**Kick-off: small tracked recovery robot with gripper**

A nuclear decommissioning contractor needs a tethered tracked robot, with a gripper and a camera, to fetch loose debris from cells that nobody may enter. Its site engineers set up each robot for one job and repair it themselves with hand tools.

Targets:

- **Volume and cost:** five a year, at a build cost of about €8,000 each, bought parts included.
- **Entry:** it goes through a port 150 mm wide and 160 mm high with the gripper in any setting. It travels in a tray with 450 mm between fingertips and recovery fitting.
- **Mass:** 4 kg at most without tether. One person lifts it into the port by hand.
- **Load:** it picks up and carries 0.3 kg from a level floor, in pieces up to 40 mm across, thin flat ones included. It must not drop the piece if power fails.
- **Approach:** the jaws must work upright or turned onto either side, and from level down to the floor. One setting per entry is enough.
- **Driving:** at least 4 m a minute, over floor joints and grit 5 mm high, by video in complete darkness.
- **Supply:** 24 V through the customer's 8 mm tether, which has ten 0.25 mm² cores, one 75 ohm coaxial line and a steel strength member. Drivers and controls stay outside the cell.
- **Environment:** wet, contaminated floors. Afterwards it is hosed down with neutral detergent. It is never submerged.
- **Recovery:** a dead robot is drawn out backward by the tether's strength member, with up to 60 N.

We are a special-machine shop that works in sheet metal and machined parts. At this volume no mould or die can be paid for, and one fitter builds each robot.

## Design

**What can tip it, and what can push it**

I budget 2.9 kg, so the floor carries 28 N. With a friction of 1, that is also the most the tracks can push if the fingers run into a floor joint. The other load is the payload: 0.3 kg held well ahead of the front wheels.

An arm is the obvious way to reach debris. It loses on both tray and balance. At 300 mm ahead of the front road wheels, 0.3 kg already makes 90 kg·mm before the arm's own mass, and I can find only about that much to hold the tail down. So there is no arm. The gripper sits on the deck, and the vehicle makes the approach.

The load then hangs about 180 mm ahead of the front road wheels. I put those wheels 44 mm behind the sprocket axis and keep mass aft. A solid 26 mm steel bar, 0.33 kg, crosses the tail between the side plates and carries both idlers. The 4 kg limit leaves room for it. The sprocket discs lie ahead of the tipping line, so they are aluminium. The centre of mass comes 28 mm behind the front road wheels. My tally of the pieces is nearer 3.3 kg than 2.9, which gives a tipping load of 3.3 × 28 / 180 = 0.51 kg. At 2.9 kg it is 0.45 kg.

**Ten cores, three motors**

Two track motors, a gripper motor, lights and camera power use all ten cores, and video takes the coaxial line. Powered tilt and roll would need four more. One setting per entry is enough, so both are set by hand, which also saves two drives.

For tilt, two M4 screws pinch a 3 mm folded steel bracket onto a collar through bronze washers. The washers bear only on their rims, at a mean radius of 5.25 mm. At 2 N·m each screw clamps with about 2,600 N. With a friction of 0.2 the joint holds 2 × 2,600 × 0.00525 × 0.2 = 5.5 N·m. The tracks' push at floor level, 95 mm below the axis, asks 28 × 0.095 = 2.7 N·m, or 3.1 N·m at 3.3 kg. A load in the jaws brings that to about 3.8 N·m. A stop screw in a slot ends the down tilt at 19.5 degrees. For roll, the gripper body turns in the collar and one M3 screw locks it. That screw runs in a groove which ends the roll at 90 degrees each way.

**Fitting two drives between the tracks**

A 22 mm gearmotor of the power I need is 71 mm long with its tags. Two end to end across the hull take 142 mm, and two 16 mm belts bring that to 174 mm, against a 150 mm port. Staggered motors would fit, but the two sprockets would stand at least 22 mm out of line, and the sides would share no layout. I lay the motors lengthwise, side by side, and turn each drive outward through a pair of mitre gears.

The track is a double-sided T5 timing belt on a 28-tooth sprocket of 44.56 mm pitch diameter. At 33 rpm it runs at 77 mm/s. With the load aboard, 3.6 kg pushes at most 35 N, or 35 × 0.0223 / 2 = 0.39 N·m a side. Each drive gives 0.6 N·m rated and 1.0 at peak. The peak puts 1.0 / 0.0067 = 150 N on the gear teeth. The teeth are therefore hardened, and the gearhead has ball bearings good for 170 N across its shaft.

The output shaft runs in two 688 bearings behind a double-lip seal. Their housing reaches into the hollow sprocket, so the belt's centre is only 6 mm outboard of the outer bearing. The housing's spigot also locates the motor mount, so one piece sets both gear axes. Each idler sits on an eccentric that shifts it 1.2 mm either way to tension the belt.

**A hull that can be hosed**

A hull milled from a block would turn most of 0.9 litres of metal into chips. Screwed plates would leave seams that hold contamination. I fold chin, front, deck, tail and heel from one laser-cut 1.5 mm blank of 304, and weld it to two 1.9 mm side plates. The only large opening is underneath. A frame is welded into the keel and milled flat, and a 2.7 mm aluminium cover closes it on a sponge gasket with ten flush screws. The cover's underside is 7.5 mm above the floor.

The front face leans back under the deck by 25 degrees. The camera, 46 mm up, therefore looks at the floor 99 mm ahead, 16 mm beyond the edge of the lower finger when the jaws are open on the floor. Six white LEDs flank it. The camera nose screws into a bar behind the face and clamps the whole light unit.

**Jaws that hold without power**

A worm between two gear sectors would lock, but it needs gears cut to order. An M6 screw and a bronze crosshead do the same with lathe and mill work. The thread climbs at 3.4 degrees, less than the 5.7 degrees of a friction of 0.1, so it cannot run back. The crosshead's pins run in slots in two milled 304 jaws.

I limit the motor current so that the screw pushes with 100 N. With a friction of 0.15 in the slots, that grips with 11 N wide open, rising to about 40 N shut. On rubber with a friction of 0.5, even 11 N holds 2 × 0.5 × 11 = 11 N, against a payload of 2.9 N. A slip coupling set to 0.13 N·m covers a failed current limit. Wide open, a dog on the screw meets a dog on the crosshead flank to flank, so the thread takes no thrust and does not jam.

The fingers are clear polycarbonate, 28 × 5 mm, so the camera sees through them. They are bent hot, which needs no mould, and two screws change one. At the front screw hole, 40 N × 66 mm over a section modulus of 102 mm³ gives 26 MPa, or 39 MPa if the current limit fails. Polycarbonate yields near 60 MPa, but these sums leave out the notch at the hole and creep under a held grip, which must be worked out before release. For thin pieces, the lower finger is bevelled from beneath at 18 degrees to a 0.5 mm edge, and its rubber pad is sunk flush.

**Cables, building and service**

The tether plugs into a watertight socket in a box on the deck, and a second box feeds the gripper through a 4 mm lead. Inside, a junction board under the deck has a plug for each loom. The tether's strength member is tied to the recovery shackle, so a pull bypasses the plug.

The fitter starts with the welded hull, then puts in lights and camera, motors, output shafts, junction board and cover. Wheels and belts follow, and the gripper goes on last as a finished unit. Belts, wheels, fingers and gripper come off from outside with hand tools. The light unit comes out only after the track motors, which I accept because LEDs seldom fail.

**Check against the targets**

- Port: met. It is 129 mm wide over the belt guides and 137 mm high at full down tilt.
- Tray: met, at most 390 mm from fingertips to shackle.
- Mass: met by estimate, 2.9 to 3.3 kg. To be weighed.
- Payload: met by calculation on a level floor, with a margin of 1.5 to 1.7 against tipping when the piece is centred between the pads. To be tested with weights.
- 40 mm pieces: met. The jaws open about 48 mm at the middle of the upper pad and 43 mm at its rear end.
- Thin pieces: to be tested. Wide open at the tilt stop, the scoop lies just under a millimetre below the tracks.
- Grip without power: met by the thread.
- Jaw settings: met upright, from just above level to the floor. Missed on either side: the jaws roll the full 90 degrees, but the fingers then stay about 34 mm above the floor. Turned so, they also hardly lift a piece as they close, and it would strike a 5 mm joint. Before release, side work needs its own screw-on fingers that reach those 34 mm lower, with ledges more than 5 mm above the floor and soft rubber ramps that raise the piece onto them and give over a joint. These have to be tested.
- Speed: met, 4.6 m a minute.
- 5 mm obstacles: missed with a 40 mm piece in jaws set to the floor, since closing on it lifts the scoop only about 3 mm. On pieces under 25 mm it lifts 7 mm or more, and the hull clears 7.5 mm. That is to be tested. Driving empty, the jaws must be shut before each joint, since an open scoop would catch. Before release, the upper finger must stand higher, with longer jaw slots and screw and more room for the crosshead inside the jaws, so that the jaws close further on a 40 mm piece and lift the scoop clear of 5 mm. The new grip and finger stress have to be worked out. The model has neither change yet: it still shows the present upper finger, jaws and screw, and no separate fingers for side work.
- Supply and tether: met, with all ten cores used. There are no encoders, so the driver judges everything by video.
- Darkness: to be tested with the six LEDs.
- Hosing down: to be tested on the sealed robot.
- 60 N recovery: met by calculation. In a straight pull, bent across the 9 mm between its legs, the 3 mm eye sees at most 60 × 9 / 4 / 2.65 = 51 MPa, and 304 yields at about 200 MPa.
- Cost: not costed. Parts and hours have yet to be added up against the €8,000. Hand-set tilt and roll, stock pulley bar, parts shared between left and right, and the absence of moulds and dies serve it.

Two more weak spots remain. The tracks have no brake, so only gear friction holds the robot when it is parked. Whether any cell floor slopes is still to be asked of the buyer; if one does, the hold on it has to be worked out. The tilt also depends on its screws being tightened to the full 2 N·m, and if a quarter of the clamping force settles away, 4 N·m is left. That is barely more than the 3.8 N·m asked of it with a load, so the hold has to be tested once the screws have settled.

design.py (build123d, millimetres) builds the pieces and their assembly, and ends with product, the parts list, where each made piece names the folder of its shop programs. Its other words: bodies: what moves as one, the first standing still; joins: how the copies of a body hold; joints: a tree, each at 0 in the pose drawn; stops: copies that meet at the end of a range; loops: pins that close a linkage; couples: gears, screws, belts and cables; rolls: how it runs on the floor; cables: drawn only; order: each copy with the way it comes from, and how far; show: about six seconds of the product at work; along: threaded on before the wire is fixed; yearly: how many are made in a year; spec: the ratings, loads, sizes and flows of such a product; drives: what moves each axis; tools: tool points with their payload. Part 1 of 3:

FILE: design.py
"""Tethered crawler with a two-jaw gripper. The front is toward -x, and x = 0 is the sprocket axis."""
from math import atan2, acos, cos, degrees, dist, hypot, pi, radians, sin, sqrt, tan

from build123d import *


LEFT, RIGHT = -1, 1
SIDES = (LEFT, RIGHT)
PITCH = {2: 0.4, 2.5: 0.45, 3: 0.5, 4: 0.7, 5: 0.8, 6: 1.0}  # ISO metric coarse
CLEAR = {2: 2.2, 2.5: 2.7, 3: 3.4, 4: 4.3, 5: 5.3}
CSK_HEAD = {3: 6.72, 4: 8.96}  # ISO 10642
EDGE, LEAD_IN = 0.3, 0.5
PRESS, SLIP, PLAY = 0.01, 0.02, 0.05  # on the diameter

# Hull: TIG-welded stainless sheet
SHEET_T, SHEET_R, SIDE_T, PLATE_T = 1.52, 1.6, 1.9, 3.04
HULL_W, DECK_Z, NOSE_X, TAIL_X = 82, 60, -35, 188
FACE_LEAN, KNEE_Z = 25, 31
BLEND = 0.7  # the dressed edges of deck and boxes
CHIN_LEAN, HEEL_LEAN, KEEL_Z = 40, 52, 11.2  # chin and heel keep the keel above both ramps of the tracks
KNEE_X = NOSE_X + (DECK_Z - KNEE_Z) * tan(radians(FACE_LEAN))
CHIN_X = KNEE_X + (KNEE_Z - KEEL_Z) * tan(radians(CHIN_LEAN))
HEEL_X = TAIL_X - (KNEE_Z - KEEL_Z) * tan(radians(HEEL_LEAN))
WALL_Y, CEILING_Z = HULL_W / 2, DECK_Z - SHEET_T
INNER_Y = WALL_Y - SIDE_T
# The frame lies flush in the keel and is welded from outside only, in a groove all round. Beads and frame are then milled to one flat seat for the gasket
WELD_GROOVE, SEAT_STOCK = 1.2, 0.38
COVER_T, COVER_X0, COVER_X1, COVER_W, COVER_BEVEL, COVER_CSK = 2.66, -3.5, 156, 81, 2, 6.8  # under the keel, with sloping ends and its screws flush
GASKET_T, GASKET_SET, SPACER_D = 1.5, 1, 6  # closed-cell EPDM sponge, free and squeezed; the cover is drawn onto spacers
GASKET_GRIP = 0.4  # by so much its holes are smaller than the spacers and LEDs in them
GASKET_Z = KEEL_Z - GASKET_SET
COVER_Z = GASKET_Z - COVER_T
HATCH_X0, HATCH_X1, RAIL_W = 8.5, 145, 9.5
BAY_W, BAY_L = 72.6, 28  # the light bar goes in through this wider part of the hatch
SCREW_X0, SCREW_X1, SCREW_Y = HATCH_X0 - RAIL_W / 2, HATCH_X1 + RAIL_W / 2, INNER_Y - RAIL_W / 2
FRONT_SCREW_Y, SIDE_SCREW_X = 28, 44  # clear of the motor mounts and the bay
COVER_SCREWS = ([(SCREW_X0, k * FRONT_SCREW_Y) for k in (-1, 0, 1)] + [(SCREW_X1, 0)]
                + [(SIDE_SCREW_X + k * (SCREW_X1 - SIDE_SCREW_X) / 2, side * SCREW_Y) for k in range(3) for side in SIDES])
TAB_W, TAB_PLAY, FRAME_TABS = 8, 0.2, (14, 144)  # tabs and spigots place what is welded; they are fused and dressed flush
BOSS_D, BOSS_L, BOSS_SPIGOT, BOSS_HOLE, BOSS_THREAD, BOSS_DRILL = 9, 10, 7.3, 7.4, 8, 9.4  # blind

# Tracks: double-sided timing belt, ISO 17396 T5
BELT_PITCH, BELT_W, BELT_WEB, BELT_CORD = 5, 16, 1, 0.43
TOOTH_H, TOOTH_ROOT, TOOTH_TIP = 1.2, 2.65, 1.8
BELT_T = BELT_WEB + 2 * TOOTH_H
TRACK_Y, FLANGE_T, WHEEL_W, RIM_CHAMFER = 41.5, 1, 20.5, 1.5
DRUM_W = BELT_W + 1.5  # between the flanges, ISO 17396
DRUM_END = FLANGE_T + DRUM_W
BELT_Y = TRACK_Y + FLANGE_T + DRUM_W / 2
WHEEL_D, WHEEL_DRUM, WHEEL_X0, WHEEL_STEP = 30, 26, 44, 43.5
IDLER_D, IDLER_DRUM, IDLER_X, IDLER_Z = 37, 34, 164.3, 33  # with the belt taut and the eccentric in the middle of its throw
WHEEL_Z = WHEEL_DRUM / 2 + BELT_T
AXLES = [(WHEEL_X0 + k * WHEEL_STEP, WHEEL_Z) for k in range(3)] + [(IDLER_X, IDLER_Z)]
B626, B688, B698 = (6, 19, 6, 10.2), (8, 16, 5, 10.6), (8, 19, 6, 11.5)  # bore, outside, width, inner ring
CLIP_T, CLIP_GROOVE, WHEEL_CLIP_D, HOUSING_CLIP_D = 1, 1.1, 20, 16.8  # DIN 472
CLIP_LUG, INVERTED_CLIP_W = 3.8, 2.1  # how far each kind of clip stands in from the floor of its groove
WHEEL_LIP_D, WHEEL_LIP_T = 16, 4.5
WHEEL_CLIP_Z = WHEEL_LIP_T + 2 * B626[2]
AXLE_COLLAR_D, AXLE_SHORT, AXLE_THREAD, AXLE_DRILL = 10, 0.2, 6, 7.5
AXLE_COLLAR_L = TRACK_Y + WHEEL_LIP_T - WALL_Y
AXLE_STACK = AXLE_COLLAR_L + 2 * B626[2]
AXLE_L = AXLE_STACK - AXLE_SHORT
AXLE_WASHER_D, AXLE_WASHER_BORE, AXLE_WASHER_T = 11, 3.2, 1
# Each idler runs on an eccentric. Turned with a tube spanner, this lengthens or shortens the run by 2.4; its screw clamps it with 20 N in the belt
THROW, ECCENTRIC_BORE, ECCENTRIC_FLATS, ECCENTRIC_HEAD = 1.2, 3.1, 10, 3
IDLER_PIVOT = (IDLER_X, IDLER_Z - THROW)
# One solid boss across the tail carries both idlers in line and ties the side plates. With it, and with discs and cover in aluminium,
# the crawler's centre lies 28 behind the first road wheels: 0.3 kg in the jaws is under 0.6 of the tipping load in any pose
IDLER_BOSS_D = 26
GUIDE_D, GUIDE_REACH, GUIDE_R, GUIDE_RETURN, GUIDE_HOLE = 2.5, 18.5, 3.75, 6, 2.6
GUIDES = [(31, 57), (141, 55.7)]  # they stand clear of the taut belt, and catch it if grit lifts it

# Sprocket
SPROCKET_Z, SPROCKET_TEETH, DISC_D, DISC_T, DISC_PCD = 31.5, 28, 48, 3, 29
SPROCKET_PD = SPROCKET_TEETH * BELT_PITCH / pi
SPROCKET_OD = round(SPROCKET_PD - 2 * BELT_CORD, 1)
GAP_W, GAP_DEPTH, GAP_FLANK, GAP_TIP_R = 3.32, 1.95, 25, 0.6  # the T5 tooth gap of ISO 17396, as stock pulley bar has it
HOLLOW_D, HOLLOW_L = 37, 9.7
FLANGE_BORE, FLANGE_NECK, FLANGE_PRESS = 35, 6, 0.07  # the inner flange is pressed into the hollow
KEY_ANGLE, DISC_SCREW_ANGLE = 252, 82  # the key from the rear, the first screw from the key
KEY_W, KEY_L, KEY_SEAT, HUB_KEYWAY = 2, 10, 1.2, 1  # DIN 6885 2 x 2
DISC_BORE, KEYHOLE_W, KEYHOLE_R, CSK_D = 8.1, 3.4, 8.5, 9
GRUB_Z, GRUB_R, GRUB_WAY = (HOLLOW_L + DRUM_END) / 2, 13, 3.2

# Track drive
MOTOR_D, MOTOR_PILOT, MOTOR_PILOT_L, MOTOR_PCD, MOTOR_THREAD = 22, 12, 2, 18, 5
MOTOR_SHAFT_D, MOTOR_SHAFT_L, MOTOR_CAN_L, TRACK_HEAD_L, GRIP_HEAD_L = 6, 15, 32, 36, 30
MOTOR_TAG_L, MOTOR_TAG_STEP = 3, 3
GEAR_M, GEAR_TEETH, GEAR_FACE, GEAR_MOUNT, GEAR_HUB, GEAR_L, BACKLASH = 0.8, 20, 3.7, 16, 12, 10, 0.08
PIN_D, PIN_Z = 2, 3
MOTOR_Y, MOTOR_X = 19, 21
GEAR_Y = MOTOR_Y + GEAR_MOUNT
MOUNT_H, MOUNT_FRONT, MOUNT_CORNER, MOUNT_WALL, MOUNT_PLATE = 32, 13, 9, 6, 4
MOUNT_AXIS = INNER_Y - MOTOR_Y
MOUNT_L = MOUNT_AXIS + MOTOR_D / 2 + 1
HOUSING_D, HOUSING_FLANGE_D, HOUSING_FLANGE_T, HOUSING_NOSE = 20, 34, 2.5, 9.5
HOUSING_LIP_D, HOUSING_LIP_T, HOUSING_PCD, HOUSING_ANGLES = 13.6, 1.2, 27, (0, 100, -100)
HOUSING_SEAT = GEAR_Y - WALL_Y
HOUSING_CLIP_Z = HOUSING_SEAT + 2 * B688[2]
SEAL_BORE, SEAL_W, SEAL_BACK, SEAL_GRIP = 10, 4, 1.2, 0.2
SHAFT_D = B688[0]
SHAFT_COLLAR_END, SHAFT_END = TRACK_Y + HOLLOW_L - GEAR_Y, TRACK_Y + DRUM_END + DISC_T - GEAR_Y

# Camera and lights; sizes along the front face are from the camera's axis
CAMERA_DROP, LED_Y0, LED_STEP, LED_PROUD = 15.5, 14, 9, 3.6
LEDS = [side * (LED_Y0 + k * LED_STEP) for side in SIDES for k in range(3)]
LED_D, LED_FLANGE, LED_H, LED_LEADS, LED_HOLE, LED_POCKET = 5, 5.8, 8.6, 2.54, 5.2, 6.2
NOSE_D, NOSE_STEPS = 17, [(12.5, 3.2), (11, 5), (8, 8)]
NOSE_FLANGE_T = 1.5
NOSE_FLATS, NOSE_FLATS_Z = 14, 0.8  # for a spanner
NOSE_HOLE, CAMERA_BORE, WINDOW_BORE = 12.2, 9.1, 6.1
NOSE_THREAD, NOSE_PITCH, NOSE_SHANK, NOSE_RELIEF_D, NOSE_RELIEF_L = 12, 1, 7, 10.7, 2
CAMERA_D, CAMERA_L, CAMERA_FRONT, WINDOW_D, WINDOW_T, WINDOW_Z, APERTURE = 9, 16, 2.5, 6, 1, 6, 4.5
CAMERA_FLATS, CAMERA_END_PLAY = 7, 0.1  # its flats stand in the light board's notch
BAR_L, BAR_TOP, BAR_BOTTOM, BAR_T = 72, 7.4, -11, 5
LAND_W = 17  # the nose draws this land of the bar hard against the hull, which sets the squeeze of the gaskets beside it
BAR_FRONT = SHEET_T + GASKET_SET
LED_POCKET_DEPTH = round(BAR_FRONT + BAR_T - (LED_H - LED_PROUD - 1), 1)
BAR_SCREWS, LIGHT_LEAD = [(-27.5, -7), (27.5, -7)], (14, -7)
BOARD_T, LIGHT_BOARD_L, LIGHT_BOARD_TOP = 1.6, 71, 6
NOTCH_W, NOTCH_BOTTOM = CAMERA_FLATS + 0.2, -4.8

# Junction board, hanging under the deck
JUNCTION_X, JUNCTION_FRONT, JUNCTION_REAR, JUNCTION_W = 118, -20, 26, 56
STANDOFF_D, STANDOFF_L, STANDOFF_SPIGOT, STANDOFF_HOLE, STANDOFF_THREAD, STANDOFF_DRILL = 7, 8, 4, 4.1, 5.3, 6.2
JUNCTION_SCREWS = [(x, y) for x in (1.5, 21.5) for y in (-23.5, 23.5)]
XH_PITCH, XH_W, XH_H, XH_PLUG_H, XH_HOLE = 2.5, 5.75, 7, 9.8, 1  # JST XH
HEADERS = {"tether": (-3, 0, 12), "left motor": (-15, 20, 2), "camera": (-15, 0, 3), "right motor": (-15, -20, 2),
           "lights": (-15, 10.5, 2), "gripper": (-15, -10.5, 2)}  # x, y, ways

# Connector boxes: x, y of the front's middle, length, width, height; socket thread, pitch, flange, body length, nut, flats; plug
# Hood and socket plate are welded tight to each other and to the deck; the front is the lid, bedded in silicone.
TETHER_BOX, GRIPPER_BOX = (69, -25, 40, 28, 87 - DECK_Z), (86, 22.5, 30, 23, 24)
BOXES = (TETHER_BOX, GRIPPER_BOX)
TETHER_SOCKET, GRIPPER_SOCKET = (15, 1, 19, 13, 17, 13.5), (9, 0.5, 11, 13, 11, 8.2)
SOCKET_H, SOCKET_FLANGE_T, SOCKET_NOSE, SOCKET_NUT_T, HOOD_GAP = 12, 1.5, 3, 2.5, 0.1
TETHER_PLUG_D, TETHER_PLUG_L, GRIPPER_PLUG_D, GRIPPER_PLUG_L = 17, 29.5, 10, 31.5
BOOT_D, BOOT_TAIL_D, BOOT_NECK, BOOT_L, TETHER_D, LEAD_D = 19.5, 13.5, 22, 80, 8, 4
LUG_W, LUG_H, LUG_CORNER, LUG_SCREW_H = 19, 5.5, 1.5, 2.8
LUG_TAB, LUG_SPAN, LUG_ARCH = 3, 10, 0.4  # it is tapped first and welded by its two feet, away from the thread
GROMMET_RIM, GROMMET_LIP = 1.5, 1.2
DECK_HOLES = [(82.5, TETHER_BOX[1], 14), (97.5, GRIPPER_BOX[1], 10)]  # x, y, diameter; each passes its loom's plug endwise
TUBE_HOLE, GROMMET_SQUEEZE = 7, 0.4
EYE_D, EYE_R, EYE_X0, EYE_LEG = 3, 4.5, 178, 24
SHACKLE_WIRE, SHACKLE_GAP, SHACKLE_L = 4, 8, 30
BAND_AT, BAND_D, BAND_L, BAND_DROOP = (277, -25, 67), 15, 18, 10
LOOM_D, PAIR_D, TIE_W, TIE_GAP = 5, 2, 2.5, 1.5
LABEL_X, LABEL_L, LABEL_W, LABEL_T = 163, 20, 66, 1.2

# Gripper mount; sizes along the gripper are from the tilt axis, negative toward the tips
TILT_X, TILT_Z, TILT = -4, 95, 15.5
COLLAR_D, COLLAR_W, COLLAR_FLATS = 49, 16, 48
# The two M4 tilt screws are slackened to set the tilt, and then tightened to 2 N m. Each clamps the rim of a bronze washer with 2600 N: the tilt holds 5.4 N m wet,
# and 4 after a quarter of that force has settled, against 2.7 when the tracks push the scoop into a floor joint and 0.4 with the payload.
FRICTION_D, FRICTION_T, FRICTION_RELIEF_D, FRICTION_RELIEF = 13, 2, 8, 0.2
# A screw through the right ear runs in a slot of the collar, which ends the tilt before a jaw can reach deck or camera at any opening or roll
LOWEST_TILT, HIGHEST_TILT = 19.5, -1.8
TILT_STOP_R, TILT_SLOT_W, TILT_SLOT_FLOOR, TILT_SLOT_RUN_OUT = 8.8, 4.2, 20.6, 1.5
FORK_SPREAD, FORK_LEAD_IN = 0.25, 1  # each ear is bent so many degrees short of square, for 0.15 of play until its screw draws it in
BRACKET_W, BRACKET_TOP, BRACKET_CORNER, PIVOT_HOLE = 15, 7.5, 2, 4.2
BRACKET_R = 3.1
BRACKET_CSK = 8  # clears the spigot of the boss
EAR_Y = COLLAR_FLATS / 2 + FRICTION_T
ROLL_RANGE, ROLL_GROOVE_W, ROLL_GROOVE_DEPTH, ROLL_CUTTER, ROLL_RUN_OUT = 90, 3.5, 1.6, 16, 1

# Gripper
BODY_D, HEAD_U, HEAD_END, BODY_END, HEAD_W, HEAD_H = 41, -35.5, -19.5, 14, 25.8, 36
TUBE_D, TUBE_END, TUBE_FLANGE_T, TUBE_PCD, TUBE_ANGLES = 26.5, 89, 3.5, 34.4, (180, 60, -60)
TUBE_BORE, TUBE_CAP_T = 22.5, SHEET_T
JOURNAL_D, THRUST_U, RELIEF_D, RELIEF_L = 9, -27, 14, 0.8
RING_CORD, JOURNAL_RING, JOURNAL_GROOVE_D, JOURNAL_GROOVE_W, JOURNAL_RING_U = 1.5, 6.5, 6.6, 2, -31.5
ADAPTER_D, ADAPTER_U, ADAPTER_END, ADAPTER_WEB, ADAPTER_CBORE = 25, 8, 15.5, 4.3, 4.2
ADAPTER_FLAT, ADAPTER_FLAT_L, ADAPTER_GRUB_U = 0.5, 4.2, 10.3
FLANGE_RING_D, FLANGE_RING_DEPTH, SLEEVE_BORE = 28.9, 1.15, 16
SLEEVE_U = THRUST_U + 2 * B626[2]
E_CLIP_D, E_CLIP_T, E_GROOVE_W = 5, 0.7, 0.75  # DIN 6799
# The coupling's hub on the motor slips at SLIP_TORQUE either way, so the rotor's momentum reaches neither stops, fingers nor gearhead.
# Coming off the end nut takes four fifths of the torque that went on, and the opening current gives more than all of it.
SLIP_TORQUE = 0.13  # N m: 0.03 for the journal's O-ring, and 0.1 for a good 150 N on the greased thread
COUPLING_D, COUPLING_U, COUPLING_HUB, SPIDER_L, SLIP_HUB, COUPLING_GRUB_Z, SHAFT_FLAT = 15, -14, 6, 5, 10.5, 3, 0.5
COUPLING_END = COUPLING_U + COUPLING_HUB + SPIDER_L + SLIP_HUB  # 0.5 clear of the adapter
JOURNAL_U = HEAD_U - 0.4  # the stop collar sits on this shoulder, clear of the head
SCREW_D, SCREW_TIP_U, SCREW_RELIEF_D, SCREW_RELIEF_L = 6, -69.5, 4.6, 2
TUBE_THREAD, TUBE_DRILL, JAW_THREAD, JAW_DRILL = 7.5, 9, 6, 7  # blind holes
PIVOT_U, PIVOT_V, PIN_V, PIN_AHEAD = -32, 6.5, 12.5, 18
CROSSHEAD_T, CROSSHEAD_H = 7, 31
BUSH_D, BUSH_BORE, BUSH_L = 4.75, 3.1, 2.3
JAW_W, CHEEK_T, JAW_L, JAW_SEAT, JAW_APEX, JAW_WEB_T, JAW_WEB_END, JAW_CORNER, JAW_HEEL = 30, 2, 49, 17.5, 22, 4, 16.5, 1.7, 5.5
SLOT_W, SLOT_FROM, SLOT_TO = 4.8, 7.5, 29.5
SLOT_ANGLE = degrees(atan2(PIN_V - PIVOT_V, PIN_AHEAD))
SHUT_TRAVEL = 9.8  # to the end nut, which is set so that the pads are pressed 0.7 together; the slots leave 1.1 more for this
OPEN_TRAVEL = 6  # whole turns, to the stop collar
# Wide open, a dog on the screw's stop collar meets a dog on the crosshead flank to flank. That stops the turning and puts no thrust on the thread, so nothing wedges.
# The collar is turned to meet with DOG_GAP between the faces, and locked: the dogs then overlap by 0.5, and pass with 0.35 to spare a turn earlier
STOP_COLLAR_D, STOP_SEAT_D, DOG_H, DOG_W, DOG_INNER, DOG_OUTER, DOG_GAP = 14, 7, 0.75, 2, 4.3, 6.6, 1
STOP_COLLAR_U = PIVOT_U - PIN_AHEAD + CROSSHEAD_T / 2 + OPEN_TRAVEL + DOG_GAP
STOP_GRUB_U = (STOP_COLLAR_U + JOURNAL_U) / 2
FINGER_SCREWS = (-29, -44)
FINGER_W, FINGER_T, FINGER_HOLE = 28, 5, 3.6
UPPER_FINGER = (-25, [(31, 0), (56, -61), (29, 19.5)], (9, 5), 5.5)  # rear end; each leg's length and rise; bend radii; where the sleeve starts
LOWER_FINGER = (-21.5, [(32, 0), (23.3, 68), (45, -8.5)], (5, 5), 6)  # on the jaw that is turned over
TIP_WALL, TIP_STRETCH, TIP_L, SCOOP_SLEEVE_L, UPPER_TIP_R, LOWER_TIP_R = 1, 1, 21, 24.5, 2, 13.5
# The lower sleeve is sunk flush, so that pad and tongue are one flat face for the whole upper pad, which toes in and meets it tip first.
# The tongue is bevelled from beneath, to lie on the floor and slide under debris
SCOOP_ANGLE, SCOOP_EDGE = 18, 0.5


# ---------------------------------------------------------------- sketches and tools that several pieces share

def polar(r, angle):
    return r * cos(radians(angle)), r * sin(radians(angle))


def outline(corners, plane=Plane.XY):
    """A closed sketch through corners (x, y), or (x, y, radius) where one is rounded."""
    with BuildSketch(plane) as sketch:
        with BuildLine():
            Polyline([corner[:2] for corner in corners], close=True)
        make_face()
        for x, y, *radius in corners:
            if radius:
                fillet(sketch.vertices().sort_by_distance((x, y, 0))[0], radius[0])
    return sketch.sketch


def chamfered(corners):
    """A turned contour (diameter, z), or (diameter, z, chamfer), as plain points (radius, z)."""
    points, out = [Vector(corner[0] / 2, corner[1]) for corner in corners], []
    for k, corner in enumerate(corners):
        beside_it = (points[k - 1], points[(k + 1) % len(points)])
        out += [points[k] + (p - points[k]).normalized() * corner[2] for p in beside_it] if len(corner) > 2 else [points[k]]
    return [(round(p.X, 4), round(p.Y, 4)) for p in out]


def section(corners):
    return outline(chamfered(corners), Plane.XZ)


def turn_at(a, b, c):
    """Degrees by which a line turns to the left at b."""
    return (degrees(atan2(c[1] - b[1], c[0] - b[0]) - atan2(b[1] - a[1], b[0] - a[0])) + 180) % 360 - 180


def beside(line, gap):
    """The line that runs `gap` to the left of this one."""
    normals = [Vector(a[1] - b[1], b[0] - a[0]).normalized() for a, b in zip(line, line[1:])]
    pairs = zip(line, normals[:1] + normals, normals + normals[-1:])
    return [tuple(Vector(p) + (m + n) * (gap / (1 + m.dot(n))))[:2] for p, m, n in pairs]


def bent_strip(line, thick, radii, plane=Plane.XZ):
    """The section of a bent sheet about its middle line, with the inside radius of each bend."""
    turns, faces = [turn_at(*three) for three in zip(line, line[1:], line[2:])], []
    for hand in (1, -1):
        first, *bends, last = beside(line, hand * thick / 2)
        faces.append([first, *[(*p, radius + thick * (turn * hand < 0)) for p, turn, radius in zip(bends, turns, radii)], last])
    return outline(faces[0] + faces[1][::-1], plane)


def drill_point(d):
    return d / 2 / tan(radians(59))


def blind_thread(d, thread, drill):
    """The room of a blind tapped hole, from z = 0 down."""
    core = d - PITCH[d]
    with BuildPart() as hole:
        revolve(section([(0, 0), (d, 0), (d, -thread), (core, -thread), (core, -drill), (0, -drill - drill_point(core))]), Axis.Z)
    return hole.part


def turned(contour):
    with BuildPart() as piece:
        revolve(section(contour), Axis.Z)
    return piece.part


def ring(bore, outside, length, z=0):
    return turned([(bore, z), (outside, z), (outside, z + length), (bore, z + length)])


FACE = Plane((NOSE_X + CAMERA_DROP * sin(radians(FACE_LEAN)), 0, DECK_Z - CAMERA_DROP * cos(radians(FACE_LEAN))),
             x_dir=(0, -1, 0), z_dir=(-cos(radians(FACE_LEAN)), 0, -sin(radians(FACE_LEAN))))
DECK_LINE = beside([(CHIN_X, KEEL_Z), (KNEE_X, KNEE_Z), (NOSE_X, DECK_Z), (TAIL_X, DECK_Z), (TAIL_X, KNEE_Z), (HEEL_X, KEEL_Z)], -SHEET_T / 2)
DECK_INSIDE = beside(DECK_LINE, -SHEET_T / 2)
FRAME_X0, FRAME_X1 = DECK_INSIDE[0][0] + TAB_PLAY / 2, DECK_INSIDE[-1][0] - TAB_PLAY / 2
DECK_ROUNDS = [(TILT_X, 0, BOSS_HOLE), *DECK_HOLES, *[(JUNCTION_X + x, y, STANDOFF_HOLE) for x, y in JUNCTION_SCREWS]]
DECK_SLOTS = [slot for x, y, length, _, _ in BOXES for slot in (  # x, y, length and width of the tab in each
    (x + length - SHEET_T / 2, y, SHEET_T, TAB_W), *[(x + SHEET_T + PLATE_T / 2, y + side * (LUG_W - LUG_TAB) / 2, PLATE_T, LUG_TAB) for side in SIDES])]
HOUSING_SCREWS = [polar(HOUSING_PCD / 2, angle) for angle in HOUSING_ANGLES]
MOTOR_SCREWS = [polar(MOTOR_PCD / 2, angle) for angle in (0, 120, 240)]
DISC_SCREWS = [polar(DISC_PCD / 2, DISC_SCREW_ANGLE + angle) for angle in (0, 120, 240)]
TUBE_SCREWS = [polar(TUBE_PCD / 2, angle) for angle in TUBE_ANGLES]


# ---------------------------------------------------------------- hull

def deck_openings():
    with BuildSketch() as openings:
        for x, y, d in DECK_ROUNDS:
            with Locations((x, y)):
                Circle(d / 2)
        for x, y, length, width in DECK_SLOTS:
            with Locations((x, y)):
                Rectangle(length + TAB_PLAY, width + TAB_PLAY)
    return openings.sketch


def make_deck():
    """Chin, front face, deck, rear wall and heel, folded from one blank."""
    with BuildPart() as deck:
        extrude(bent_strip(DECK_LINE, SHEET_T, [SHEET_R] * 4), WALL_Y, both=True)
        fillet(deck.edges().filter_by(Axis.X).group_by(Axis.Z)[-1], BLEND)
        with BuildSketch(FACE):
            Circle(NOSE_HOLE / 2)
            with Locations([(y, 0) for y in LEDS]):
                Circle(LED_HOLE / 2)
        extrude(amount=-SHEET_T, mode=Mode.SUBTRACT)
        with BuildSketch(Plane.XY.offset(DECK_Z)):
            add(deck_openings())
        extrude(amount=-SHEET_T, mode=Mode.SUBTRACT)
    return deck.part


def make_side_plate():
    """Lies flat: x along the hull, y up."""
    chin, heel = CHIN_X + SHEET_T / cos(radians(CHIN_LEAN)), HEEL_X - SHEET_T / cos(radians(HEEL_LEAN))
    with BuildPart() as plate:
        with BuildSketch():
            add(outline([(chin, KEEL_Z), (heel, KEEL_Z), *[(*corner, SHEET_R) for corner in DECK_INSIDE[-2:0:-1]]]))
            with Locations(AXLES[:3] + [IDLER_PIVOT]):
                Circle(BOSS_HOLE / 2, mode=Mode.SUBTRACT)
            with Locations((0, SPROCKET_Z)):
                Circle(HOUSING_D / 2 + 0.15, mode=Mode.SUBTRACT)
                with Locations(HOUSING_SCREWS):
                    Circle(CLEAR[3] / 2, mode=Mode.SUBTRACT)
            with Locations([(x, KEEL_Z) for x in FRAME_TABS]):
                Rectangle(TAB_W + TAB_PLAY, 2 * PLATE_T, mode=Mode.SUBTRACT)
            with Locations(GUIDES):
                Circle(GUIDE_HOLE / 2, mode=Mode.SUBTRACT)
            with Locations(GUIDES[0]):  # this one lies in a notch that the deck closes
                Rectangle(GUIDE_HOLE, GUIDE_HOLE, align=(Align.CENTER, Align.MIN), mode=Mode.SUBTRACT)
        extrude(amount=SIDE_T)
    return plate.part


def hatch():
    x0, x1, y = HATCH_X0, HATCH_X1, INNER_Y - RAIL_W
    half = [(x0, BAY_W / 2, 1.5), (x0 + BAY_L, BAY_W / 2, 1.5), (x0 + BAY_L, y, 1.5), (x1, y, 3)]
    return outline(half + [(x, -y, r) for x, y, r in half[::-1]])


def cover_outline():
    y = COVER_W / 2
    return outline([(COVER_X0, -y, 2), (COVER_X1, -y, 2), (COVER_X1, y, 2), (COVER_X0, y, 2)])


def frame_outline():
    with BuildSketch() as frame:
        with Locations((FRAME_X0, 0)):
            Rectangle(FRAME_X1 - FRAME_X0, 2 * INNER_Y, align=(Align.MIN, Align.CENTER))
        with Locations([(x, 0) for x in FRAME_TABS]):
            Rectangle(TAB_W, HULL_W)
        add(hatch(), mode=Mode.SUBTRACT)
    return frame.sketch


def make_bottom_frame():
    """The welds fill the grooves along its sides; at its ends, the sloping edges of chin and heel form the groove."""
    with BuildPart() as frame:
        extrude(frame_outline(), PLATE_T)
        with BuildSketch(Plane.YZ.offset(FRAME_X0)):
            with Locations([(side * INNER_Y, 0) for side in SIDES]):
                RegularPolygon(WELD_GROOVE, 4)
        extrude(amount=FRAME_X1 - FRAME_X0, mode=Mode.SUBTRACT)
        with Locations(COVER_SCREWS):
            Hole(3 / 2)
    return frame.part


def make_bottom_cover():
    with BuildPart() as cover:
        extrude(cover_outline(), COVER_T)
        with BuildSketch(Plane.XZ):
            with Locations((COVER_X0, 0), (COVER_X1, 0)):
                RegularPolygon(COVER_BEVEL, 4)
        extrude(amount=COVER_W, both=True, mode=Mode.SUBTRACT)
        with Locations([Plane((x, y, 0), z_dir=(0, 0, -1)) for x, y in COVER_SCREWS]):
            CounterSinkHole(CLEAR[3] / 2, COVER_CSK / 2, counter_sink_angle=90)
    return cover.part


def make_cover_gasket():
    with BuildPart() as gasket:
        extrude(cover_outline(), GASKET_T)
        extrude(hatch(), GASKET_T, mode=Mode.SUBTRACT)
        with Locations(COVER_SCREWS):
            Hole((SPACER_D - GASKET_GRIP) / 2)
    return gasket.part


BOSS_CONTOUR = [(0, SIDE_T), (BOSS_SPIGOT, SIDE_T, EDGE), (BOSS_SPIGOT, 0), (BOSS_D, 0), (BOSS_D, -BOSS_L, LEAD_IN), (0, -BOSS_L)]


def make_blind_boss():
    with BuildPart() as boss:
        revolve(section(BOSS_CONTOUR), Axis.Z)
        with Locations((0, 0, SIDE_T)):
            add(blind_thread(5, BOSS_THREAD, BOSS_DRILL), mode=Mode.SUBTRACT)
    return boss.part


IDLER_BOSS_END = [(0, WALL_Y), (BOSS_SPIGOT, WALL_Y, EDGE), (BOSS_SPIGOT, INNER_Y), (IDLER_BOSS_D, INNER_Y, LEAD_IN)]
IDLER_BOSS_CONTOUR = IDLER_BOSS_END + [(d, -z, *chamfer) for d, z, *chamfer in IDLER_BOSS_END[::-1]]


def make_idler_boss():
    """Its shoulders space the side plates, and its spigots are fused from outside."""
    with BuildPart() as boss:
        revolve(section(IDLER_BOSS_CONTOUR), Axis.Z)
        with Locations([Plane((0, 0, side * WALL_Y), z_dir=(0, 0, side)) for side in SIDES]):
            add(blind_thread(3, BOSS_THREAD, BOSS_DRILL), mode=Mode.SUBTRACT)
    return boss.part


STANDOFF_CONTOUR = [(0, STANDOFF_L), (STANDOFF_D, STANDOFF_L, EDGE), (STANDOFF_D, 0), (STANDOFF_SPIGOT, 0), (STANDOFF_SPIGOT, -SHEET_T, EDGE), (0, -SHEET_T)]


def make_board_standoff():
    with BuildPart() as standoff:
        revolve(section(STANDOFF_CONTOUR), Axis.Z)
        with Locations((0, 0, STANDOFF_L)):
            add(blind_thread(3, STANDOFF_THREAD, STANDOFF_DRILL), mode=Mode.SUBTRACT)
    return standoff.part


def hairpin(wire, first, radius, second):
    """Wire that runs up z from the origin, turns half round toward -y and comes back."""
    with BuildPart() as piece:
        with BuildLine(Plane.YZ):
            Line((0, 0), (0, first))
            ThreePointArc((0, first), (-radius, first + radius), (-2 * radius, first))
            Line((-2 * radius, first), (-2 * radius, first - second))
        with BuildSketch():
            Circle(wire / 2)
        sweep()
    return piece.part


def make_belt_guide():
    return hairpin(GUIDE_D, SIDE_T + GUIDE_REACH, GUIDE_R, GUIDE_RETURN)


def make_tow_eye():
    return hairpin(EYE_D, EYE_LEG, EYE_R, EYE_LEG)


# ---------------------------------------------------------------- connector boxes

def hood_line(box):
    y, z = (box[3] - SHEET_T) / 2, box[4] - SHEET_T / 2
    return [(-y, 0), (-y, z), (y, z), (y, 0)]


def box_end(width, height, radius):
    return outline([(-width / 2, 0), (width / 2, 0), (width / 2, height, radius), (-width / 2, height, radius)])


def box_hood(box):
    with BuildPart() as hood:
        extrude(bent_strip(hood_line(box), SHEET_T, [SHEET_R] * 2, Plane.YZ), box[2] - SHEET_T)
    return hood.part


def lid_outline(box):
    with BuildSketch() as lid:
        add(box_end(box[3], box[4], SHEET_R + SHEET_T))
        with Locations((0, LUG_SCREW_H)):
            Circle(CLEAR[2] / 2, mode=Mode.SUBTRACT)
    return lid.sketch


def box_front(box):
    with BuildPart() as front:
        extrude(lid_outline(box), SHEET_T)
        fillet(front.edges().group_by(Axis.Z)[0].sort_by(Axis.Y)[-1], BLEND)
    return front.part


def socket_plate(box, socket):
    """The flats of its hole keep the socket from turning."""
    inset = SHEET_T + HOOD_GAP
    with BuildSketch() as hole:
        with Locations((0, SOCKET_H)):
            Circle(socket[0] / 2 + 0.1)
            Rectangle(socket[5] + 0.2, 2 * socket[0], mode=Mode.INTERSECT)
    with BuildPart() as plate:
        with BuildSketch():
            add(box_end(box[3] - 2 * inset, box[4] - inset, SHEET_R - HOOD_GAP))
            Rectangle(TAB_W, 2 * SHEET_T)
            add(hole.sketch, mode=Mode.SUBTRACT)
        extrude(amount=SHEET_T)
    return plate.part


def make_tether_box_hood():
    return box_hood(TETHER_BOX)


def make_gripper_box_hood():
    return box_hood(GRIPPER_BOX)


def make_tether_box_front():
    return box_front(TETHER_BOX)


def make_gripper_box_front():
    return box_front(GRIPPER_BOX)


def make_tether_socket_plate():
    return socket_plate(TETHER_BOX, TETHER_SOCKET)


def make_gripper_socket_plate():
    return socket_plate(GRIPPER_BOX, GRIPPER_SOCKET)


def lug_outline():
    with BuildSketch() as lug:
        add(box_end(LUG_W, LUG_H, LUG_CORNER))
        with Locations([(side * (LUG_W - LUG_TAB) / 2, 0) for side in SIDES]):
            Rectangle(LUG_TAB, 2 * SHEET_T)
        Rectangle(LUG_SPAN, 2 * LUG_ARCH, mode=Mode.SUBTRACT)
    return lug.sketch


def make_box_lug():
    with BuildPart() as lug:
        extrude(lug_outline(), PLATE_T)
        with Locations((0, LUG_SCREW_H)):
            Hole(2 / 2)
    return lug.part


# ---------------------------------------------------------------- wheels and sprockets: z points outboard

def wheel_contour(flange, drum):
    bore = B626[1] - PRESS
    return [(WHEEL_LIP_D, 0, EDGE), (flange, 0, EDGE), (flange, FLANGE_T), (drum, FLANGE_T), (drum, DRUM_END), (flange, DRUM_END),
            (flange, WHEEL_W, RIM_CHAMFER), (bore, WHEEL_W, LEAD_IN), (bore, WHEEL_LIP_T), (WHEEL_LIP_D, WHEEL_LIP_T)]


def wheel(flange, drum):
    with BuildPart() as piece:
        revolve(section(wheel_contour(flange, drum)), Axis.Z)
        add(ring(0, WHEEL_CLIP_D, CLIP_GROOVE, WHEEL_CLIP_Z), mode=Mode.SUBTRACT)
    return piece.part


def make_road_wheel():
    return wheel(WHEEL_D, WHEEL_DRUM)


def make_idler():
    return wheel(IDLER_D, IDLER_DRUM)


AXLE_CONTOUR = [(0, -SIDE_T), (BOSS_SPIGOT, -SIDE_T, EDGE), (BOSS_SPIGOT, 0), (AXLE_COLLAR_D, 0), (AXLE_COLLAR_D, AXLE_COLLAR_L, EDGE),
                (B626[0] - SLIP, AXLE_COLLAR_L), (B626[0] - SLIP, AXLE_L, EDGE), (0, AXLE_L)]


def make_stub_axle():
    """Its collar stands it square on the side plate, and its spigot is fused from inside."""
    with BuildPart() as axle:
        revolve(section(AXLE_CONTOUR), Axis.Z)
        with Locations((0, 0, AXLE_L)):
            add(blind_thread(3, AXLE_THREAD, AXLE_DRILL), mode=Mode.SUBTRACT)
    return axle.part


ECCENTRIC_END = AXLE_STACK + ECCENTRIC_HEAD
ECCENTRIC_CONTOUR = [(0, AXLE_SHORT), (B698[0] - SLIP, AXLE_SHORT, EDGE), (B698[0] - SLIP, AXLE_STACK), (B698[3], AXLE_STACK), (B698[3], ECCENTRIC_END, EDGE), (0, ECCENTRIC_END)]


def eccentric_hexagon():
    with BuildSketch() as hexagon:
        RegularPolygon(ECCENTRIC_FLATS / 2, 6, major_radius=False)
    return hexagon.sketch


def make_idler_eccentric():
    """z = 0 on the outside of the hull, on the idler's axis."""
    with BuildPart() as eccentric:
        revolve(section(ECCENTRIC_CONTOUR), Axis.Z)
        extrude(eccentric_hexagon(), ECCENTRIC_END, mode=Mode.INTERSECT)
        with Locations((0, -THROW)):
            Hole(ECCENTRIC_BORE / 2)
    return eccentric.part


IDLER_SPACER_CONTOUR = [(B698[0], 0), (B698[3], 0), (B698[3], AXLE_COLLAR_L, EDGE), (B698[0], AXLE_COLLAR_L, EDGE)]


def make_idler_spacer():
    return turned(IDLER_SPACER_CONTOUR)


AXLE_WASHER_CONTOUR = [(AXLE_WASHER_BORE, 0), (AXLE_WASHER_D, 0), (AXLE_WASHER_D, AXLE_WASHER_T, EDGE), (AXLE_WASHER_BORE, AXLE_WASHER_T)]


def make_axle_washer():
    return turned(AXLE_WASHER_CONTOUR)


SPROCKET_CONTOUR = [(HOLLOW_D, FLANGE_T, EDGE), (SPROCKET_OD, FLANGE_T), (SPROCKET_OD, DRUM_END), (SHAFT_D, DRUM_END, EDGE), (SHAFT_D, HOLLOW_L, EDGE), (HOLLOW_D, HOLLOW_L)]


def sprocket_teeth():
    rim = SPROCKET_OD / 2
    half_gap = lambda r: GAP_W / 2 + (r - rim) * tan(radians(GAP_FLANK))
    with BuildSketch() as teeth:
        Circle(rim)
        with PolarLocations(0, SPROCKET_TEETH):
            Polygon([(r, side * half_gap(r)) for r, side in ((rim - GAP_DEPTH, -1), (rim + 0.5, -1), (rim + 0.5, 1), (rim - GAP_DEPTH, 1))], align=None, mode=Mode.SUBTRACT)
        fillet(teeth.vertices().filter_by(lambda corner: hypot(corner.X, corner.Y) > rim - EDGE), GAP_TIP_R)
    return teeth.sketch


def make_sprocket():
    """The keyway and one tooth gap lie along +x."""
    with BuildPart() as sprocket:
        revolve(section(SPROCKET_CONTOUR), Axis.Z)
        extrude(sprocket_teeth(), DRUM_END, mode=Mode.INTERSECT)
        with BuildSketch():
            Rectangle(SHAFT_D / 2 + HUB_KEYWAY, KEY_W, align=(Align.MIN, Align.CENTER))
        extrude(amount=DRUM_END, mode=Mode.SUBTRACT)
        with Locations(DISC_SCREWS):
            Hole(4 / 2)
        with BuildSketch(Plane((0, 0, GRUB_Z), z_dir=(1, 0, 0))):
            Circle(3 / 2)
        extrude(amount=GRUB_R, mode=Mode.SUBTRACT)
        with BuildSketch(Plane((GRUB_R, 0, GRUB_Z), z_dir=(1, 0, 0))):
            Circle(GRUB_WAY / 2)
        extrude(amount=DISC_D / 2, mode=Mode.SUBTRACT)
    return sprocket.part


FLANGE_CONTOUR = [(FLANGE_BORE, 0), (DISC_D, 0), (DISC_D, FLANGE_T, EDGE), (HOLLOW_D + FLANGE_PRESS, FLANGE_T), (HOLLOW_D + FLANGE_PRESS, FLANGE_NECK, EDGE), (FLANGE_BORE, FLANGE_NECK)]


def make_sprocket_flange():
    return turned(FLANGE_CONTOUR)


DISC_CONTOUR = [(DISC_BORE, 0), (DISC_D, 0), (DISC_D, DISC_T, RIM_CHAMFER), (DISC_BORE, DISC_T, LEAD_IN)]


def make_sprocket_disc():
    with BuildPart() as disc:
        revolve(section(DISC_CONTOUR), Axis.Z)
        with BuildSketch():
            with Locations((KEYHOLE_R / 2, 0)):
                SlotOverall(KEYHOLE_R, KEYHOLE_W)
        extrude(amount=DISC_T, mode=Mode.SUBTRACT)
        with Locations([(x, y, DISC_T) for x, y in DISC_SCREWS]):
            CounterSinkHole(CLEAR[4] / 2, CSK_D / 2, counter_sink_angle=90)
    return disc.part


# ---------------------------------------------------------------- track drive

SHAFT_CONTOUR = [(0, -GEAR_L), (MOTOR_SHAFT_D - SLIP, -GEAR_L, EDGE), (MOTOR_SHAFT_D - SLIP, 0.2), (SHAFT_D + PRESS / 2, 0.2, EDGE),
                 (SHAFT_D + PRESS / 2, 2 * B688[2]), (SEAL_BORE, 2 * B688[2], EDGE), (SEAL_BORE, SHAFT_COLLAR_END, EDGE),
                 (SHAFT_D - SLIP, SHAFT_COLLAR_END), (SHAFT_D - SLIP, SHAFT_END, LEAD_IN), (0, SHAFT_END)]


def make_output_shaft():
    """z = 0 at the back of its gear; keyway and pin hole open toward +x."""
    with BuildPart() as shaft:
        revolve(section(SHAFT_CONTOUR), Axis.Z)
        with BuildSketch(Plane((SHAFT_D / 2 - KEY_SEAT, 0, SHAFT_END), x_dir=(0, 0, 1), z_dir=(1, 0, 0))):
            SlotOverall(2 * KEY_L, KEY_W)
        extrude(amount=KEY_W, mode=Mode.SUBTRACT)
        with Locations(Plane((0, 0, -PIN_Z), z_dir=(1, 0, 0))):
            Hole(PIN_D / 2)
    return shaft.part


HOUSING_CONTOUR = [(HOUSING_LIP_D, HOUSING_SEAT - HOUSING_LIP_T), (HOUSING_D - SLIP, HOUSING_SEAT - HOUSING_LIP_T, LEAD_IN), (HOUSING_D - SLIP, 0),
                   (HOUSING_FLANGE_D, 0, EDGE), (HOUSING_FLANGE_D, HOUSING_FLANGE_T, EDGE), (HOUSING_D, HOUSING_FLANGE_T), (HOUSING_D, HOUSING_NOSE, EDGE),
                   (B688[1], HOUSING_NOSE, LEAD_IN), (B688[1], HOUSING_SEAT), (HOUSING_LIP_D, HOUSING_SEAT)]


def make_bearing_housing():
    """z = 0 on the outside of the hull."""
    with BuildPart() as housing:
        revolve(section(HOUSING_CONTOUR), Axis.Z)
        add(ring(0, HOUSING_CLIP_D, CLIP_GROOVE, HOUSING_CLIP_Z), mode=Mode.SUBTRACT)
        with Locations(HOUSING_SCREWS):
            Hole(CLEAR[3] / 2)
    return housing.part


def mount_outline():
    knee = MOUNT_H / 2 - MOUNT_CORNER / tan(radians(CHIN_LEAN))
    half = [(MOTOR_X, MOUNT_H / 2), (MOUNT_CORNER - MOUNT_FRONT, MOUNT_H / 2, 3), (-MOUNT_FRONT, knee, 3)]
    return outline(half + [(x, -y, *r) for x, y, *r in half[::-1]])


MOUNT_FACE = Plane((MOTOR_X, 0, -MOUNT_AXIS), x_dir=(0, 0, -1), z_dir=(1, 0, 0))


def make_motor_mount():
    """z = 0 on the inside of the hull; turned over, it serves the other side."""
    with BuildPart() as mount:
        extrude(mount_outline(), -MOUNT_L)
        with Locations((MOTOR_X - MOUNT_PLATE, 0, -MOUNT_WALL)):
            Box(2 * MOUNT_H, MOUNT_H, MOUNT_L, align=(Align.MAX, Align.CENTER, Align.MAX), mode=Mode.SUBTRACT)
        CounterSinkHole(HOUSING_D / 2, HOUSING_D / 2 + LEAD_IN, counter_sink_angle=90)
        with Locations(HOUSING_SCREWS):
            Hole(3 / 2)
        with BuildSketch(MOUNT_FACE):
            Circle(MOTOR_PILOT / 2)
            with Locations(MOTOR_SCREWS):
                Circle(CLEAR[2] / 2)
        extrude(amount=-MOUNT_PLATE, mode=Mode.SUBTRACT)
    return mount.part


# ---------------------------------------------------------------- camera, lights and boards

def nose_contour():
    (cone_d, cone_z), (step_d, step_z), (tip_d, tip_z) = NOSE_STEPS
    floor = CAMERA_FRONT + CAMERA_END_PLAY
    return [(CAMERA_BORE, -NOSE_SHANK), (NOSE_THREAD, -NOSE_SHANK, 0.7), (NOSE_THREAD, 0), (NOSE_D, 0), (NOSE_D, NOSE_FLANGE_T), (cone_d, cone_z),
            (step_d, cone_z), (step_d, step_z, LEAD_IN), (tip_d, step_z), (tip_d, tip_z, LEAD_IN), (APERTURE, tip_z),
            (APERTURE, WINDOW_Z + WINDOW_T), (WINDOW_BORE, WINDOW_Z + WINDOW_T), (WINDOW_BORE, floor), (CAMERA_BORE, floor)]


def make_camera_nose():
    with BuildPart() as nose:
        revolve(section(nose_contour()), Axis.Z)
        add(ring(NOSE_RELIEF_D, NOSE_D, NOSE_RELIEF_L, -NOSE_RELIEF_L), mode=Mode.SUBTRACT)
        with BuildSketch(Plane.XY.offset(NOSE_FLATS_Z)):
            with Locations([(side * NOSE_FLATS, 0) for side in SIDES]):
                Rectangle(NOSE_FLATS, NOSE_D)
        extrude(amount=NOSE_D, mode=Mode.SUBTRACT)
    return nose.part


def bar_outline(length=BAR_L, top=BAR_TOP):
    return outline([(-length / 2, BAR_BOTTOM, 2), (length / 2, BAR_BOTTOM, 2), (length / 2, top, 2), (-length / 2, top, 2)])


def make_light_bar():
    """The nut of the camera nose and the seat of the LEDs; its back is z = 0."""
    with BuildPart() as bar:
        extrude(bar_outline(), BAR_T)
        with BuildSketch(Plane.XY.offset(BAR_T)):
            with Locations((0, (BAR_TOP + BAR_BOTTOM) / 2)):
                Rectangle(LAND_W, BAR_TOP - BAR_BOTTOM)
        extrude(amount=GASKET_SET)
        Hole(NOSE_THREAD / 2)
        with Locations([(y, 0) for y in LEDS]):
            Hole(LED_HOLE / 2)
        with BuildSketch():
            with Locations([(y, 0) for y in LEDS] + [LIGHT_LEAD]):
                Circle(LED_POCKET / 2)
        extrude(amount=LED_POCKET_DEPTH, mode=Mode.SUBTRACT)
        with Locations(BAR_SCREWS):
            Hole(2.5 / 2)
    return bar.part


def make_light_gasket():
    """For three LEDs; turned over, it serves the other side."""
    x0, x1 = LAND_W / 2 + EDGE, BAR_L / 2
    with BuildPart() as gasket:
        extrude(outline([(x0, BAR_BOTTOM, 2), (x1, BAR_BOTTOM, 2), (x1, BAR_TOP, 2), (x0, BAR_TOP, 2)]), GASKET_T)
        with Locations([(y, 0) for y in LEDS if y > 0]):
            Hole((LED_D - GASKET_GRIP) / 2)
    return gasket.part


LIGHT_PADS = [(-LIGHT_LEAD[0] + side * LED_LEADS / 2, LIGHT_LEAD[1]) for side in SIDES]

def make_light_board():
    """The LEDs stand on its underside."""
    with BuildPart() as board:
        with BuildSketch():
            add(bar_outline(LIGHT_BOARD_L, LIGHT_BOARD_TOP))
            with Locations((0, NOTCH_BOTTOM)):
                RectangleRounded(NOTCH_W, BAR_L, 1, align=(Align.CENTER, Align.MIN), mode=Mode.SUBTRACT)
        extrude(amount=BOARD_T)
        with Locations(BAR_SCREWS):
            Hole(CLEAR[2.5] / 2)
        with Locations([(y + side * LED_LEADS / 2, 0) for y in LEDS for side in SIDES] + LIGHT_PADS):
            Hole(0.9 / 2)
    return board.part


def header_pins(ways):
    return [(k - (ways - 1) / 2) * XH_PITCH for k in range(ways)]


def make_junction_board():
    with BuildPart() as board:
        with BuildSketch():
            with Locations((JUNCTION_FRONT, 0)):
                RectangleRounded(JUNCTION_REAR - JUNCTION_FRONT, JUNCTION_W, 3, align=(Align.MIN, Align.CENTER))
        extrude(amount=BOARD_T)
        with Locations(JUNCTION_SCREWS):
            Hole(CLEAR[3] / 2)
        with Locations([(x, y + pin) for x, y, ways in HEADERS.values() for pin in header_pins(ways)]):
            Hole(XH_HOLE / 2)
    return board.part


# ---------------------------------------------------------------- gripper mount and body: z points rearward along the gripper, y up

EAR_H = TILT_Z - DECK_Z
BRACKET_LINE = [(side * (EAR_Y + PLATE_T / 2), z) for side, z in
                ((LEFT, EAR_H + BRACKET_TOP), (LEFT, PLATE_T / 2), (RIGHT, PLATE_T / 2), (RIGHT, EAR_H + BRACKET_TOP))]


def make_tilt_bracket():
    """Stands on z = 0, with the tilt axis along y."""
    with BuildPart() as bracket:
        extrude(bent_strip(BRACKET_LINE, PLATE_T, [BRACKET_R] * 2, Plane.YZ), BRACKET_W / 2, both=True)
        chamfer(bracket.edges().filter_by(Axis.Y).group_by(Axis.Z)[-1], BRACKET_CORNER)
        with BuildSketch(Plane.YZ):
            with Locations([(side * EAR_Y, EAR_H + BRACKET_TOP) for side in SIDES]):
                RegularPolygon(FORK_LEAD_IN, 4)
        extrude(amount=BRACKET_W, both=True, mode=Mode.SUBTRACT)
        with Locations(Plane.YX):
            CounterSinkHole(CLEAR[5] / 2, BRACKET_CSK / 2, counter_sink_angle=90)
        with Locations(Plane((0, 0, EAR_H), z_dir=(0, 1, 0))):
            Hole(PIVOT_HOLE / 2)
        with Locations(Plane((0, EAR_Y + PLATE_T, EAR_H - TILT_STOP_R), z_dir=(0, 1, 0))):
            Hole(4 / 2, PLATE_T)
    return bracket.part


FRICTION_CONTOUR = [(PIVOT_HOLE, FRICTION_RELIEF), (FRICTION_RELIEF_D, FRICTION_RELIEF), (FRICTION_RELIEF_D, 0), (FRICTION_D, 0), (FRICTION_D, FRICTION_T),
                    (FRICTION_RELIEF_D, FRICTION_T), (FRICTION_RELIEF_D, FRICTION_T - FRICTION_RELIEF), (PIVOT_HOLE, FRICTION_T - FRICTION_RELIEF)]


def make_friction_washer():
    """Both faces are relieved, so that it bears on its rim."""
    return turned(FRICTION_CONTOUR)


COLLAR_CONTOUR = [(BODY_D, -COLLAR_W / 2, LEAD_IN), (COLLAR_D, -COLLAR_W / 2, LEAD_IN), (COLLAR_D, COLLAR_W / 2, LEAD_IN), (BODY_D, COLLAR_W / 2, LEAD_IN)]


def tilt_slot():
    """In the collar's right side; its front end meets the stop screw at the lowest tilt."""
    first, last = HIGHEST_TILT - TILT_SLOT_RUN_OUT, LOWEST_TILT - degrees((TILT_SLOT_W - 4) / 2 / TILT_STOP_R)
    with BuildSketch(Plane.YZ.offset(TILT_SLOT_FLOOR)) as slot:
        SlotArc(Edge.make_three_point_arc(*[polar(TILT_STOP_R, 180 + angle) for angle in (first, (first + last) / 2, last)]), TILT_SLOT_W)
    return slot.sketch


def make_collar():
    with BuildPart() as collar:
        revolve(section(COLLAR_CONTOUR), Axis.Z)
        Box(COLLAR_FLATS, 2 * COLLAR_D, 2 * COLLAR_W, mode=Mode.INTERSECT)
        with Locations(Plane.YZ):
            Hole(4 / 2)
        extrude(tilt_slot(), COLLAR_D, dir=(1, 0, 0), mode=Mode.SUBTRACT)
        with BuildSketch(Plane.ZX):
            Circle(3 / 2)
        extrude(amount=COLLAR_D, mode=Mode.SUBTRACT)
    return collar.part


BODY_CONTOUR = [(JOURNAL_D, HEAD_U, EDGE), (BODY_D - PLAY, HEAD_U, EDGE), (BODY_D - PLAY, BODY_END, EDGE), (FLANGE_RING_D, BODY_END),
                (FLANGE_RING_D, BODY_END - FLANGE_RING_DEPTH), (ADAPTER_D, BODY_END - FLANGE_RING_DEPTH, EDGE), (ADAPTER_D, ADAPTER_U),
                (B626[1], ADAPTER_U, LEAD_IN), (B626[1], THRUST_U), (RELIEF_D, THRUST_U), (RELIEF_D, THRUST_U - RELIEF_L), (JOURNAL_D, THRUST_U - RELIEF_L, LEAD_IN)]
ROLL_CUTTER_R = BODY_D / 2 - ROLL_GROOVE_DEPTH + ROLL_CUTTER / 2
ROLL_ENDS = (90 - ROLL_RANGE - ROLL_RUN_OUT, 90 + ROLL_RANGE + ROLL_RUN_OUT)


def make_gripper_body():
    with BuildPart() as body:
        revolve(section(BODY_CONTOUR), Axis.Z)
        with BuildSketch(Plane.XY.offset(HEAD_U)):  # the four flats of the head
            Circle(BODY_D)
            Rectangle(HEAD_W, HEAD_H, mode=Mode.SUBTRACT)
        extrude(amount=HEAD_END - HEAD_U, mode=Mode.SUBTRACT)
        with BuildSketch():  # the lock screw runs in this groove and stops at its ends
            SlotArc(Edge.make_three_point_arc(*[polar(ROLL_CUTTER_R, a) for a in (ROLL_ENDS[0], 90, ROLL_ENDS[1])]), ROLL_CUTTER)
        extrude(amount=ROLL_GROOVE_W / 2, both=True, mode=Mode.SUBTRACT)
        with Locations([Plane((side * HEAD_W / 2, v, PIVOT_U), z_dir=(side, 0, 0)) for side in SIDES for v in (-PIVOT_V, PIVOT_V)]):
            add(blind_thread(3, JAW_THREAD, JAW_DRILL), mode=Mode.SUBTRACT)
        with Locations([(x, y, BODY_END) for x, y in TUBE_SCREWS]):
            add(blind_thread(3, TUBE_THREAD, TUBE_DRILL), mode=Mode.SUBTRACT)
        with BuildSketch(Plane((0, 0, ADAPTER_GRUB_U), z_dir=(0, -1, 0))):
            Circle(3 / 2)
        extrude(amount=BODY_D, mode=Mode.SUBTRACT)
    return body.part


TUBE_CONTOUR = [(ADAPTER_D, BODY_END, EDGE), (BODY_D - PLAY, BODY_END, EDGE), (BODY_D - PLAY, BODY_END + TUBE_FLANGE_T, LEAD_IN), (TUBE_D, BODY_END + TUBE_FLANGE_T),
                (TUBE_D, TUBE_END, LEAD_IN), (TUBE_HOLE, TUBE_END), (TUBE_HOLE, TUBE_END - TUBE_CAP_T), (TUBE_BORE, TUBE_END - TUBE_CAP_T),
                (TUBE_BORE, ADAPTER_END), (ADAPTER_D, ADAPTER_END)]


def make_motor_tube():
    with BuildPart() as tube:
        revolve(section(TUBE_CONTOUR), Axis.Z)
        with Locations(TUBE_SCREWS):
            Hole(CLEAR[3] / 2)
    return tube.part


ADAPTER_CONTOUR = [(MOTOR_PILOT, ADAPTER_U), (ADAPTER_D - PLAY, ADAPTER_U, EDGE), (ADAPTER_D - PLAY, ADAPTER_END, EDGE), (MOTOR_PILOT, ADAPTER_END, EDGE)]


def make_motor_adapter():
    with BuildPart() as adapter:
        revolve(section(ADAPTER_CONTOUR), Axis.Z)
        with Locations([Plane((x, y, ADAPTER_U), z_dir=(0, 0, -1)) for x, y in MOTOR_SCREWS]):
            CounterBoreHole(CLEAR[2] / 2, ADAPTER_CBORE / 2, ADAPTER_END - ADAPTER_U - ADAPTER_WEB)
        with Locations((0, ADAPTER_FLAT - ADAPTER_D / 2, ADAPTER_U)):
            Box(ADAPTER_D, ADAPTER_D, ADAPTER_FLAT_L, align=(Align.CENTER, Align.MAX, Align.MIN), mode=Mode.SUBTRACT)
    return adapter.part


SLEEVE_CONTOUR = [(SLEEVE_BORE, SLEEVE_U), (B626[1] - 2 * PLAY, SLEEVE_U, EDGE), (B626[1] - 2 * PLAY, ADAPTER_U, EDGE), (SLEEVE_BORE, ADAPTER_U)]


def make_spacer_sleeve():
    return turned(SLEEVE_CONTOUR)


SCREW_END_U = COUPLING_U + COUPLING_HUB
SCREW_CONTOUR = [(0, SCREW_TIP_U), (SCREW_D, SCREW_TIP_U, 0.7), (SCREW_D, STOP_COLLAR_U), (STOP_SEAT_D - SLIP, STOP_COLLAR_U, 0.2), (STOP_SEAT_D - SLIP, JOURNAL_U),
                 (JOURNAL_D - 2 * PLAY, JOURNAL_U, LEAD_IN), (JOURNAL_D - 2 * PLAY, THRUST_U, EDGE), (B626[0], THRUST_U), (B626[0], SCREW_END_U, EDGE), (0, SCREW_END_U)]
SCREW_GROOVES = [(SCREW_RELIEF_D, STOP_COLLAR_U - SCREW_RELIEF_L, SCREW_RELIEF_L), (JOURNAL_GROOVE_D, JOURNAL_RING_U - JOURNAL_GROOVE_W / 2, JOURNAL_GROOVE_W),
                 (E_CLIP_D, SLEEVE_U, E_GROOVE_W)]  # diameter, from, width


def make_lead_screw():
    with BuildPart() as screw:
        revolve(section(SCREW_CONTOUR), Axis.Z)
        for d, u, width in SCREW_GROOVES:
            add(ring(d, JOURNAL_D, width, u), mode=Mode.SUBTRACT)
        with Locations((B626[0] / 2 - SHAFT_FLAT, 0, COUPLING_U)):
            Box(SCREW_D, SCREW_D, COUPLING_HUB, align=(Align.MIN, Align.CENTER, Align.MIN), mode=Mode.SUBTRACT)
    return screw.part


def dog(side, z=0):
    """Above the screw, with its working flank on x = 0."""
    return outline([(0, DOG_INNER), (side * DOG_W, DOG_INNER), (side * DOG_W, DOG_OUTER), (0, DOG_OUTER)], Plane.XY.offset(z))
